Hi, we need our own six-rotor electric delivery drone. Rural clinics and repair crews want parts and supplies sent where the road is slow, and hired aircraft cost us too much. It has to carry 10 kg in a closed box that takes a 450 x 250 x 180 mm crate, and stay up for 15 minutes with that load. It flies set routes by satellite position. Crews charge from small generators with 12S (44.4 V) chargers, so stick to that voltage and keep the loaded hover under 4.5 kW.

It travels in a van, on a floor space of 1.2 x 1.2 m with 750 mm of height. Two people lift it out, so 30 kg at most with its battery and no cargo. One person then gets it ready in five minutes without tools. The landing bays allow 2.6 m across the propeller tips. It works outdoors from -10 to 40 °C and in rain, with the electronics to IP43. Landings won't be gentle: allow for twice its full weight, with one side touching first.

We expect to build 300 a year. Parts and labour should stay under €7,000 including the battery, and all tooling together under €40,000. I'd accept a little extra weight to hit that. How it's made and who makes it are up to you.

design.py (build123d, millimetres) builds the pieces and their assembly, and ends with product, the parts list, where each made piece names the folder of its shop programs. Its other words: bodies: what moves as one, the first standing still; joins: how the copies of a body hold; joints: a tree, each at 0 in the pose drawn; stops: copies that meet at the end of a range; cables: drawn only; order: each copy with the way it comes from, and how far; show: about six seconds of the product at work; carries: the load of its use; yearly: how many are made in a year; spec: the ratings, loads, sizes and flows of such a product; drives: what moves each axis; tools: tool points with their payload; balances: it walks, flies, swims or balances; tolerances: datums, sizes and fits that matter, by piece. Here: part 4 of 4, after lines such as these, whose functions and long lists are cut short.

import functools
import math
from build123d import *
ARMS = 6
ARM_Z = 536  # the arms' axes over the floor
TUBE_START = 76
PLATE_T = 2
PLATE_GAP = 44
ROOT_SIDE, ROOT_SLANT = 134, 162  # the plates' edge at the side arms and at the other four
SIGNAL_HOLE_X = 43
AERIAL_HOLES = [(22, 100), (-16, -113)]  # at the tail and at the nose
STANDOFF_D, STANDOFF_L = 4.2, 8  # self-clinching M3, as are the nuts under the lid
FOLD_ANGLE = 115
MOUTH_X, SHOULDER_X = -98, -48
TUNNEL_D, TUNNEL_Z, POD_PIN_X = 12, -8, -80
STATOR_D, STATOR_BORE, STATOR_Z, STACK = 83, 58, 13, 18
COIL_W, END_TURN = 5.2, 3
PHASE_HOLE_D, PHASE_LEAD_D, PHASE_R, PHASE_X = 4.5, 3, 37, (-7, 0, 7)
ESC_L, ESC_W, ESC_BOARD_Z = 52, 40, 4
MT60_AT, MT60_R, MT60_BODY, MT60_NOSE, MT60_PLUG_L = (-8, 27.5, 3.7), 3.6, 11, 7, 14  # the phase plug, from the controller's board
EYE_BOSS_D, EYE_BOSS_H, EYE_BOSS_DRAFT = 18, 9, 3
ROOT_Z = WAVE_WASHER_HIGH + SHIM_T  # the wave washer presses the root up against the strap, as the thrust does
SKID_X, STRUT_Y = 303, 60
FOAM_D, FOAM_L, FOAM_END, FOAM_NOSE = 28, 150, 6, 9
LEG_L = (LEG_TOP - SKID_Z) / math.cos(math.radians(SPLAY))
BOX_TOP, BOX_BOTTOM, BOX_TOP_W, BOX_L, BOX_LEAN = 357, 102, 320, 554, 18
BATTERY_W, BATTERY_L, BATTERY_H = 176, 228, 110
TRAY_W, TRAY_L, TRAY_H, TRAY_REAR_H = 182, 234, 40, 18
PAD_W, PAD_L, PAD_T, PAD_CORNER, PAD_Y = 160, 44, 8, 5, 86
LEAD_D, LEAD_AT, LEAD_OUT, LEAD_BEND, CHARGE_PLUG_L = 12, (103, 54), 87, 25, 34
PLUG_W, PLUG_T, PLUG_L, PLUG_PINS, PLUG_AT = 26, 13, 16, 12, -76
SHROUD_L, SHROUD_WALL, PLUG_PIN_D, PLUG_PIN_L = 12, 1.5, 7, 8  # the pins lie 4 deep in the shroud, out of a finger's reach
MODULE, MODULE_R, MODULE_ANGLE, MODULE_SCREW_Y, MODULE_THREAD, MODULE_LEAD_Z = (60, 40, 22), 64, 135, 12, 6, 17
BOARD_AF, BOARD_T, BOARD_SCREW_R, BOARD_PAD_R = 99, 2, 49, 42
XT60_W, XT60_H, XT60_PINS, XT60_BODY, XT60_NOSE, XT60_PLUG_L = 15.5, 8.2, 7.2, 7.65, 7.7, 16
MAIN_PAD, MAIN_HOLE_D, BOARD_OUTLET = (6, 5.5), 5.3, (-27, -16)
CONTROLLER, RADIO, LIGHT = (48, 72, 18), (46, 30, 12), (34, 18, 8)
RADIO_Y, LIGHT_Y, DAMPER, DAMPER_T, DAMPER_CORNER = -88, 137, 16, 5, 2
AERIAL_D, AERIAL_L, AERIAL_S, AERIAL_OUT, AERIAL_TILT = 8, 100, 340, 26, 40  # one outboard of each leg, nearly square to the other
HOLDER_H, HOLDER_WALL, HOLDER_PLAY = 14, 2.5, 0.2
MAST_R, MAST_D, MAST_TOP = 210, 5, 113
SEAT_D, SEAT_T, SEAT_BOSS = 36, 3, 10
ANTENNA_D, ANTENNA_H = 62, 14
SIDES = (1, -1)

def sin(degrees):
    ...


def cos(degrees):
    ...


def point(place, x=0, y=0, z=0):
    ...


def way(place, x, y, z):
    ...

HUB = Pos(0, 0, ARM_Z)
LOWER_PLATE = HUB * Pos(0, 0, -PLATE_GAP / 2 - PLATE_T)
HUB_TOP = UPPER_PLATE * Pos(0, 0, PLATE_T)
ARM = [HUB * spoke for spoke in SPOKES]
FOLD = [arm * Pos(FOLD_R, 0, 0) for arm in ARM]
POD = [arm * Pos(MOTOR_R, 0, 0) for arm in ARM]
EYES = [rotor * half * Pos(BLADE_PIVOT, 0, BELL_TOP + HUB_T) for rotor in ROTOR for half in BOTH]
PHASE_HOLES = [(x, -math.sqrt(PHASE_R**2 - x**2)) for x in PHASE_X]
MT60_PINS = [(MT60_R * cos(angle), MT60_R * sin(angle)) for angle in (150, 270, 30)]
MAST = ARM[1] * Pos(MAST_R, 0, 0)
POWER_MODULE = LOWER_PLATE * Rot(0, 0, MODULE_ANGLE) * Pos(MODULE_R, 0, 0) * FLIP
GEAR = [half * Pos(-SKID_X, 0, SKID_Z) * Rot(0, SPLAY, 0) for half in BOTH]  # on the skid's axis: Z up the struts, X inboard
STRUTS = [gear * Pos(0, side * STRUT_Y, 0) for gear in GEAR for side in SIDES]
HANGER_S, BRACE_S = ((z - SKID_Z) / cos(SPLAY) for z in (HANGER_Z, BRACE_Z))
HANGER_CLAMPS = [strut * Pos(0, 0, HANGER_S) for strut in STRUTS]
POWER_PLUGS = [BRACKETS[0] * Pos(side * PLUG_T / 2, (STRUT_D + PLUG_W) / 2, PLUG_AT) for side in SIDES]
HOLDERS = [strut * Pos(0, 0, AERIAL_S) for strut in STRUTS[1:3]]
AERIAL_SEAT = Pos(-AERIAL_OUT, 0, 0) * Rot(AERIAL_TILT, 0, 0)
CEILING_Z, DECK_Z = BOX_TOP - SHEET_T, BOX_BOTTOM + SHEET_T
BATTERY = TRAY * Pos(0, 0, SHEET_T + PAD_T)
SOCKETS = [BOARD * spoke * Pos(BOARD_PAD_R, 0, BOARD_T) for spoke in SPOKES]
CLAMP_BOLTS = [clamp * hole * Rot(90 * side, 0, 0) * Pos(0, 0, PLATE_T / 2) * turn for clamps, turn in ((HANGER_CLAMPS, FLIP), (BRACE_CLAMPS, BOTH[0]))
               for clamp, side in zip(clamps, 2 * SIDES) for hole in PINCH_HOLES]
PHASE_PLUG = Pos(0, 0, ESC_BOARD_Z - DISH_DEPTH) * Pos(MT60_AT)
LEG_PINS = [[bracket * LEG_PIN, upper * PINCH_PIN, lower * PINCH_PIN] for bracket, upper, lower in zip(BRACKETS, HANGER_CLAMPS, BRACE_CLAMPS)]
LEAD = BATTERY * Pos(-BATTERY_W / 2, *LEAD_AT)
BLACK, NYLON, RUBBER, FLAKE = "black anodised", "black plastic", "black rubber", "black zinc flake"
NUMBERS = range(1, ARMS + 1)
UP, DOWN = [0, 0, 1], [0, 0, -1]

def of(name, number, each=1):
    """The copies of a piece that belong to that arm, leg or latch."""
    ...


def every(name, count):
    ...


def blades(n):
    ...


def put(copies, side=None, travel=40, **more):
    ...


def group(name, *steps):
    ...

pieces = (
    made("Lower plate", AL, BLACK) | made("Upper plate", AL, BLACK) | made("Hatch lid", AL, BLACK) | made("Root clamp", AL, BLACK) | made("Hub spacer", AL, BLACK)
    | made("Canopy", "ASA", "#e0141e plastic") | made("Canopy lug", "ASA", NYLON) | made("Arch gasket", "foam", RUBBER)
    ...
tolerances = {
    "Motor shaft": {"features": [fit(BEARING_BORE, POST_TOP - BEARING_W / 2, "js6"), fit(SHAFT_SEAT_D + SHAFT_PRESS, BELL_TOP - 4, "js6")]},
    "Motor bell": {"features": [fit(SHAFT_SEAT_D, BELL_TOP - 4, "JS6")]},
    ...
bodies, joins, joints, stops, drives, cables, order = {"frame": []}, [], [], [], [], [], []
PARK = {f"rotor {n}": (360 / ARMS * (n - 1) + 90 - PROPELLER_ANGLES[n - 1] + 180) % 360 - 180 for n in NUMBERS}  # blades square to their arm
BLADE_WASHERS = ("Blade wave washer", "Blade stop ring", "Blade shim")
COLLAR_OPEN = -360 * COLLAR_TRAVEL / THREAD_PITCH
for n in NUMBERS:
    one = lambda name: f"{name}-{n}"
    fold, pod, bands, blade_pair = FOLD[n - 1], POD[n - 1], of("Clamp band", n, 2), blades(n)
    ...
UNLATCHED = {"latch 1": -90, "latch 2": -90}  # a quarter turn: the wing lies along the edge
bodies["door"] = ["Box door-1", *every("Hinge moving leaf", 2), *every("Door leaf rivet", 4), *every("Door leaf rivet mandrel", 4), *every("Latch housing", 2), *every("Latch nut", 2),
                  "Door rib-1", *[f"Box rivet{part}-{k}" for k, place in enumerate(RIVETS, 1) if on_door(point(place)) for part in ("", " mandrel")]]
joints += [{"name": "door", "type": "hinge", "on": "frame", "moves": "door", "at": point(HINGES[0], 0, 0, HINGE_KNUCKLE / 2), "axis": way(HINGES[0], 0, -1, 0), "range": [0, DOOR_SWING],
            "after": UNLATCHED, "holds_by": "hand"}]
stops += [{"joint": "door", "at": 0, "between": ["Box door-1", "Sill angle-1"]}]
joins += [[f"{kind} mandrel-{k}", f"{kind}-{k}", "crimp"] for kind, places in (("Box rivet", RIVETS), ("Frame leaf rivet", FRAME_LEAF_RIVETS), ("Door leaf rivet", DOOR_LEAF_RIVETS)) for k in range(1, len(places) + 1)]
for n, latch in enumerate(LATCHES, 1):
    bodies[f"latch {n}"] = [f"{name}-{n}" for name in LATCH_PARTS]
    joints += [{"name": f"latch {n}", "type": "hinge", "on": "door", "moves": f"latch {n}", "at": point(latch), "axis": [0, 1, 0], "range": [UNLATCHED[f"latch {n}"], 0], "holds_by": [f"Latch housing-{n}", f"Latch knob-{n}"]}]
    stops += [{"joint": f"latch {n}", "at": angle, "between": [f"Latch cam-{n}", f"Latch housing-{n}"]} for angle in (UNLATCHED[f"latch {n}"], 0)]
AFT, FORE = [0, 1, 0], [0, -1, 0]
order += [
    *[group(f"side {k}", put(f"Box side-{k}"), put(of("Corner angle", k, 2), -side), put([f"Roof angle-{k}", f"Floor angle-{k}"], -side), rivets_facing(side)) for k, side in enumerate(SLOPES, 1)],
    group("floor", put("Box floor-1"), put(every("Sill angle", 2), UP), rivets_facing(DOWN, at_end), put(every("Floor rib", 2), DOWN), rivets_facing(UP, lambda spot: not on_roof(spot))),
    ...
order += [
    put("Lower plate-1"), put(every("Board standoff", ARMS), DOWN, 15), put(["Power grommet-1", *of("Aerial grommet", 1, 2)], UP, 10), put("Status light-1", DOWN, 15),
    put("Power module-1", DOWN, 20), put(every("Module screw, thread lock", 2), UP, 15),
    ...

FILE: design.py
for n, gear in enumerate(GEAR, 1):
    foot, struts = way(gear, 0, 0, -1), of("Strut", n, 2)
    pins = [(pin, place, seat) for k in (2 * n - 1, 2 * n) for pin, place, seat in zip(of("Strut pin", k, 3), LEG_PINS[k - 1], (f"Leg bracket-{k}", f"Strut clamp-{k}", f"Strut clamp-{k + 4}"))]
    order += [put(struts, foot, 45), put(of("Strut clamp", n, 2), foot, HANGER_S + 20), put(f"Aerial holder-{n}", foot, AERIAL_S + 20), put(of("Strut clamp", n + 2, 2), foot, BRACE_S + 20),
              *[put(pin, way(place, 0, 0, 1), 10) for pin, place, _ in pins], *[put(f"Pinch screw, thread lock-{k}", way(gear, 0, 1, 0), 20) for k in (2 * n - 1, 2 * n)],
              put(f"Strut brace-{n}", way(gear, -1, 0, 0), 20), put(f"Radio aerial-{n}", way(HOLDERS[n - 1] * AERIAL_SEAT, 0, 0, -1), 20)]
    joins += [[pin, seat, "press"] for pin, _, seat in pins] + [[f"Aerial holder-{n}", held, "glue"] for held in (f"Strut-{n + 1}", f"Radio aerial-{n}")]
    joins += [[sleeve, f"Skid-{n}", "glue"] for sleeve in of("Skid sleeve", n, 2)]
    for k in (2 * n - 1, 2 * n):
        joins += [[f"Strut-{k}", holder, "clamp"] for holder in (f"Leg bracket-{k}", f"Strut clamp-{k}", f"Strut clamp-{k + 4}", *of("Tee half", k, 2))]
        joins += [[f"Skid-{n}", half, "clamp"] for half in of("Tee half", k, 2)]
    order += [put(f"Skid-{n}", foot, 20), put(of("Tee half", n, 4)[0::2], way(gear, 1, 0, 0), 20), put(of("Tee half", n, 4)[1::2], way(gear, -1, 0, 0), 20),
              put(of("Tee screw", n, 4)[0::2], way(gear, 1, 0, 0), 25), put(of("Tee screw", n, 4)[1::2], way(gear, -1, 0, 0), 25),
              *[put(sleeve, way(gear, 0, side, 0), FOAM_L) for sleeve, side in zip(of("Skid sleeve", n, 2), SIDES)]]
order += [put("@box", path=[[0, 0, -40], [0, -BOX_L, 0]])]
for k, bolt in enumerate(CLAMP_BOLTS, 1):
    if k <= 2 * len(HANGER_CLAMPS):  # these go in from outside, and their nuts into the hanger's channel
        order += [put(f"Clamp bolt-{k}", way(bolt, 0, 0, 1), 22), put(f"Clamp nut-{k}", path=[way(bolt, 0, 0, -15), [math.copysign(120, point(bolt).X), 0, 0]])]
    else:
        order += [put(f"Clamp bolt-{k}", way(bolt, 0, 0, 1), 22), put(f"Clamp nut-{k}", way(bolt, 0, 0, -1), 10)]
order += [
    group("canopy", put("Canopy-1"), put(every("Canopy lug", 2), DOWN, 40), put(every("Canopy insert", 4), DOWN, 15)), put("@canopy", UP, 100), *[put(every("Canopy screw", 4)[end::2], DOWN, 15) for end in (0, 1)],
    put("Mast-1", UP, 25), put("Antenna seat-1", UP, 15), put("Satellite antenna-1", UP, 15),
]
for n in NUMBERS:
    order += [put(f"Blade hub-{n}", UP, 15), put(of("Blade hub screw, thread lock", n, 4), UP, 25), put(of("Blade bush", n, 2), UP, 15), *[put(of(name, n, 2), UP, 15) for name in BLADE_WASHERS],
              put(blades(n), UP, 30), put(of("Blade washer", n, 2), UP, 15), put(f"Blade strap-{n}", UP, 15), put(of("Blade bolt, thread lock", n, 2), UP, 25)]
order += [
    put(["Battery-1", "Charge lead-1", "Charge plug-1"], path=[[0, 0, TRAY_REAR_H - PAD_T], [0, BATTERY_L + 40, 0]]),
    put(every("Battery strap", 2), in_place="threaded"), *[put(socket, AFT, 30) for socket in every("Power socket", 2)], put("Cable tie-1", in_place="tied"),
    *[put(plug, way(GEAR[0], 0, 0, -1), SHROUD_L + 1) for plug in every("Battery plug", 2)],
]
joins += [
    *[[lug, "Canopy-1", "glue"] for lug in every("Canopy lug", 2)], *[[insert, f"Canopy lug-{n}", "press"] for n in (1, 2) for insert in of("Canopy insert", n, 2)],
    *[[nut, "Upper plate-1", "press"] for nut in every("Lid nut", 4)], *[[pad, "Hatch lid-1", "glue"] for pad in of("Damping pad", 1, 4)], *[[pad, "Upper plate-1", "glue"] for pad in of("Damping pad", 3, 2)],
    *[[pad, "Flight controller-1", "glue"] for pad in of("Damping pad", 1, 4)], *[[pad, "Radio-1", "glue"] for pad in of("Damping pad", 3, 2)],
    *[[pad, "Battery tray-1", "glue"] for pad in every("Battery pad", 2)], *[[strap, held, "tie"] for strap in every("Battery strap", 2) for held in ("Battery-1", "Battery tray-1")],
    *[[strap, "Box floor-1", "tie"] for strap in every("Cargo strap", 2)],
    ["Status light-1", "Lower plate-1", "glue"], ["Mast foot-1", "Inner tube-2", "clamp"], ["Mast-1", "Mast foot-1", "glue"], ["Mast-1", "Antenna seat-1", "glue"], ["Satellite antenna-1", "Antenna seat-1", "glue"],
    ["Cable tie-1", "Strut-1", "tie"], *[["Cable tie-1", socket, "tie"] for socket in every("Power socket", 2)], *[[f"Battery plug-{n}", f"Power socket-{n}", "press"] for n in (1, 2)],
    ["Charge lead-1", "Battery-1", "crimp"], ["Charge lead-1", "Charge plug-1", "crimp"],  # the pack comes with this lead in its gland and the plug's boot shrunk on
]


# ---------------------------------------------------------------- cables
def cable(d, finish, *runs):
    """Each run: a body, a frame, and points in that frame, some with the cable's direction there."""
    through = [[body, point(place, *spot[:3]), *([way(place, *spot[3:]).normalized()] if spot[3:] else [])] for body, place, spots in runs for spot in spots]
    return {"d": d, "finish": finish, "through": through}


# Rail 44.4 V (50.4 V full): battery with its own protection, two 150 A anti-spark plugs in parallel, two 8 AWG pairs, power module, distribution board.
#   60 A in a hover, 95 A with 10 kg, 348 A with all six motors at their peak (174 A a plug). Pulling both plugs cuts all drives.
#   The flight controller reads the module's Hall sensor: it counts the charge, allows that peak for two seconds, and then holds the total to the board's 240 A.
#   Each of the six XT60 sockets feeds one 80 A speed controller by a 12 AWG pair (16 A in a loaded hover, 58 A peak); each controller limits its own current.
#   Three 14 AWG phase leads go on from its MT60 socket to the stator, long enough to lift the motor 50 mm and pull the plug. A pod comes off with its leads: their plugs pass the tubes.
# Rail 5 V, 0.9 A, from two supplies on the flight controller's two inputs: the power module's 3 A regulator, whose lead also brings the battery's current and voltage,
#   and as a stand-by the 1 A converter on the distribution board.
#   The flight controller feeds and reads the radio, the satellite receiver and the status light, and sends each speed controller its throttle by a three-core lead.
#   Two coaxial leads run from the radio to the aerials on the legs.
# The motors have no brakes or encoders. The stop switch is on the pilot's transmitter.
RED = "#c0281e rubber"
PLUG_END, PLUG_Z = BOARD_PAD_R + XT60_BODY + XT60_PLUG_L, point(SOCKETS[0], 0, 0, XT60_H / 2).Z - ARM_Z
PORT_X, PORT_Z = CONTROLLER[0] / 2 - 1, PLATE_GAP / 2 + 2 * PLATE_T + DAMPER_T + CONTROLLER[2] / 2
TERMINAL_X = 1 - ESC_L / 2
for n in NUMBERS:
    arm, fold, pod, outer = ARM[n - 1], FOLD[n - 1], POD[n - 1], f"arm {n}"

    def along_arm(y, z, end_y, end_z):
        """Through the fold, three loose coils in the outer tube (55 mm of slack), and through bung and tunnel to the controller."""
        # a braided sleeve guards the three leads across the fold
        slack = [(60 + 18 * k, y + 9 * cos(90 * k), z + 9 * sin(90 * k)) for k in range(13)]
        return [("frame", fold, [(-140, y, z, 1, 0, 0), (-30, y, z, 1, 0, 0)]), (outer, fold, [(30, y, z, 1, 0, 0), *slack]),
                (outer, pod, [(SHOULDER_X - 12, end_y, end_z, 1, 0, 0), (TERMINAL_X, end_y, end_z, 1, 0, 0)])]

    for side, colour in ((1, RED), (-1, RUBBER)):
        y = side * XT60_PINS / 2
        cables += [cable(4.2, colour, ("frame", arm, [(PLUG_END, y, PLUG_Z, 1, 0, 0), (ROOT_SLANT, y * 0.7, -3, 1, 0, 0)]), *along_arm(side * 2.3, -3, side * 2.3, TUNNEL_Z - 1.2))]
    side, row = (1 if way(arm, 1, 0, 0).X > 0 else -1), round(way(arm, 1, 0, 0).Y)
    rise = [(side * PORT_X, 12 * row, PORT_Z, side, 0, 0), (side * (SIGNAL_HOLE_X - 2), 5 * row, PLATE_GAP / 2 + 3, 0, 0, -1)]
    cables += [cable(2.5, "white rubber", ("frame", HUB, rise), ("frame", arm, [(TUBE_START + 2, 0, 5, 1, 0, 0)]), *along_arm(0, 3, 0, TUNNEL_Z + 2.2))]
    for lane, (x, y), (pin_y, pin_z), colour in zip((-1, 0, 1), PHASE_HOLES, MT60_PINS, (RED, "#e8b020 rubber", RUBBER)):
        run = [(19 + 3.5 * lane, 13, -7.5, 0.15, -1, 0), (17 + 3.5 * lane, -12, -8.5, -0.4, -1, 0), (x + 6, y + 8, -9, -0.6, -0.8, 0), (x, y, 0, 0, 0, 1), (x, y, STATOR_Z - END_TURN - 0.5, 0, 0, 1)]
        cables += [cable(PHASE_LEAD_D, colour, (outer, pod * PHASE_PLUG, [(MT60_PLUG_L, pin_y, pin_z, 1, 0, 0)]), (outer, pod, run))]
for side, colour in ((1, RED), (-1, RUBBER)):
    pin = side * PLUG_PINS / 2
    for inner, place in zip(SIDES, POWER_PLUGS):
        lane, loop, pad, plug_end = side * (7.5 + 3.7 * inner), 24 - 4 * inner, (inner * MAIN_PAD[0], side * MAIN_PAD[1]), -PLUG_L - SHROUD_L
        cables += [cable(6.5, colour, ("frame", BATTERY, [(-BATTERY_W / 2, STRUT_Y + 23 + pin, 40 + 4 * inner, -1, 0, -0.4)]), ("frame", place, [(loop, pin, plug_end - loop, -1, 0, 0), (0, pin, plug_end, 0, 0, 1)])),
                   cable(6.5, colour, ("frame", place, [(0, pin, PLUG_L, 0, 0, 1)]), ("frame", LOWER_PLATE, [(-108, STRUT_Y + 30 + lane, -22, 1, 0, 0.2)]), ("frame", POWER_MODULE, [(MODULE[0] / 2, lane, MODULE_LEAD_Z, -1, 0, 0)])),
                   cable(6.5, colour, ("frame", POWER_MODULE, [(-MODULE[0] / 2, lane, MODULE_LEAD_Z, -1, 0, 0)]), ("frame", LOWER_PLATE, [(*pad, 2, 0, 0, 1), (*pad, STANDOFF_L, 0, 0, 1)]))]
    core = side * 2.3
    cables += [cable(4.2, colour, ("frame", LEAD, [(LEAD_D, core, 0, -1, 0, 0), (-LEAD_OUT, core, 0, -1, 0, 0), (-LEAD_OUT - LEAD_BEND * sin(45), core, LEAD_BEND * (cos(45) - 1), -1, 0, -1),
                                                   (-LEAD_OUT - LEAD_BEND, core, -LEAD_BEND - LEAD_D / 2, 0, 0, -1)]))]
AERIAL, NOSE_HOLE = (HUB * Pos(x, y) for x, y in AERIAL_HOLES)
cables += [
    cable(3.5, RUBBER, ("frame", HUB, [(*BOARD_OUTLET, STANDOFF_L + BOARD_T - PLATE_GAP / 2 - PLATE_T + 6, 0, 0, 1), (-SIGNAL_HOLE_X - 4, -3, PLATE_GAP / 2 + 3, 0, 0, 1), (-PORT_X - 14, -20, PORT_Z + 2, 1, -0.6, 0), (-PORT_X, -24, PORT_Z, 1, 0, 0)])),
    cable(2.5, RUBBER, ("frame", HUB, [(PORT_X, -24, PORT_Z, 1, 0, 0), (PORT_X + 12, -40, PORT_Z, 0, -1, 0), (8, RADIO_Y + RADIO[1] / 2, PORT_Z - 5, 0, -1, 0)])),
    cable(2.5, RUBBER, ("frame", HUB, [(-PORT_X, 24, PORT_Z, -1, 0, 0), (-PORT_X - 11, 40, PORT_Z, 0, 1, 0)]), ("frame", AERIAL, [(-14, -14, PORT_Z, 1, 1, 0), (-1.6, 1.8, PLATE_GAP / 2, 0, 0, -1), (-1.6, 1.8, -PLATE_GAP / 2 - 4, 0, 0, -1), (-4, 12, -38, -0.3, 1, 0)]),
          ("frame", LOWER_PLATE, [(LIGHT[0] / 2 - 5, LIGHT_Y - LIGHT[1] / 2, -LIGHT[2] / 2, -0.2, 1, 0)])),
    cable(3, RUBBER, ("frame", HUB, [(PORT_X, 24, PORT_Z, 1, 0, 0), (PORT_X + 12, 42, PORT_Z, 0, 1, 0)]), ("frame", AERIAL, [(4, -14, PORT_Z, 0, 1, 0), (2, 0.5, PLATE_GAP / 2, 0, 0, -1), (2, 0.5, -PLATE_GAP / 2 - 4, 0, 0, -1), (18, 6, -42, 1, 0.2, 0)]),
          ("frame", MAST, [(-45, -40, -42, 1, -0.3, 0), (-10, -36, -10, 0, 0, 1), (-4, -28, 35, 0, -0.2, 1), (0, -42, 85, 0, 0, 1), (0, 3 - ANTENNA_D / 2, MAST_TOP + SEAT_T + 3, 0, 1, 1.4)])),
    cable(3, RUBBER, ("frame", HUB, [(0, CONTROLLER[1] / 2 - 1, PORT_Z, 0, 1, 0)]),
          ("frame", AERIAL, [(-6, -15, PORT_Z, 0.4, 1, 0), (-1, -1.8, PLATE_GAP / 2 + 3, 0, 0, -1), (-1, -1.8, -PLATE_GAP / 2 - 4, 0, 0, -1), (-12, -10, -38, -1, -0.75, 0)]),
          ("frame", POWER_MODULE, [(0, MODULE[1] / 2, MODULE[2] / 2, 0, -1, 0)])),
]
for side, strut, holder in zip((-1, 1), STRUTS[1:3], HOLDERS):  # taped to the struts
    lane = 1.5 * side
    cables += [cable(1.8, RUBBER, ("frame", HUB_TOP, [(AERIAL_HOLES[1][0] + lane, RADIO_Y - RADIO[1] / 2 + 1, DAMPER_T + RADIO[2] / 2, 0, -1, 0)]),
                     ("frame", NOSE_HOLE, [(lane, 0, PLATE_GAP / 2 + 3, 0, 0, -1), (lane, 0, -PLATE_GAP / 2 - 4, 0, 0, -1), (14 * side, 0, -38, side, 0, 0)]), ("frame", HUB, [(100 * side, -104, -42, side, 0.3, -0.3)]),
                     ("frame", strut, [(0, 11.5 * side, LEG_L - 70, -0.2, 0, -1), (-11.5, 0, LEG_L - 105, 0, 0, -1), (-15.5, -2, HANGER_S, -0.1, -0.1, -1)]),
                     ("frame", holder * AERIAL_SEAT, [(0, 0, HOLDER_H / 2, 0, 0, -1)]))]

FOLDED = {f"blade {n}{letter}": angle for n in NUMBERS for letter, angle in (("a", 90), ("b", -90))}
each = lambda name, value, count=ARMS: {f"{name} {n}": value for n in range(1, count + 1)}

product = {
    "name": "Folding cargo hexacopter drone",
    "yearly": 300,
    "pieces": pieces, "bodies": bodies, "joins": joins, "joints": joints, "stops": stops, "drives": drives, "cables": cables, "order": order, "tolerances": tolerances,
    "balances": True,
    "tools": [{"on": "Box floor-1", "at": [0, 0, DECK_Z], "payload_kg": 10}],
    "carries": [{"on": ["Box floor-1"], "newtons": 100}],
    "show": [
        {"move": PARK | each("collar", COLLAR_OPEN) | UNLATCHED, "seconds": 0.5},
        {"move": FOLDED | {"door": 100}, "seconds": 0.6},
        {"move": each("fold", FOLD_ANGLE), "seconds": 0.9},
        {"move": each("fold", 0) | {"door": 0}, "seconds": 0.9},
        {"move": dict.fromkeys(FOLDED, 0) | each("collar", 0) | each("latch", 0, 2), "seconds": 0.6},
        {"move": {f"rotor {n}": 1440 if n % 2 else -1440 for n in NUMBERS}, "seconds": 3, "steady": True},
    ],
    # IP43 is the rating of the potted and lacquered units and of the lacquered board; the canopy only sheds the rain and is open below
    "spec": {"grams": 24100, "volts": 44.4, "watts": 4500, "run_hours": 0.25, "ip": 43, "use": "outdoor", "celsius": [-10, 40], "rpm": 2700,
             "loads": [{"on": "Pod base-1", "newtons": 170, "way": UP, "at": point(POD[0])},
                       {"on": "Propeller blade CCW-1", "newtons": 1700, "way": way(EYES[0], 1, 0, 0), "at": point(EYES[0], 60, 0, ROOT_Z + EYE_BOSS_H / 2)}]},
}
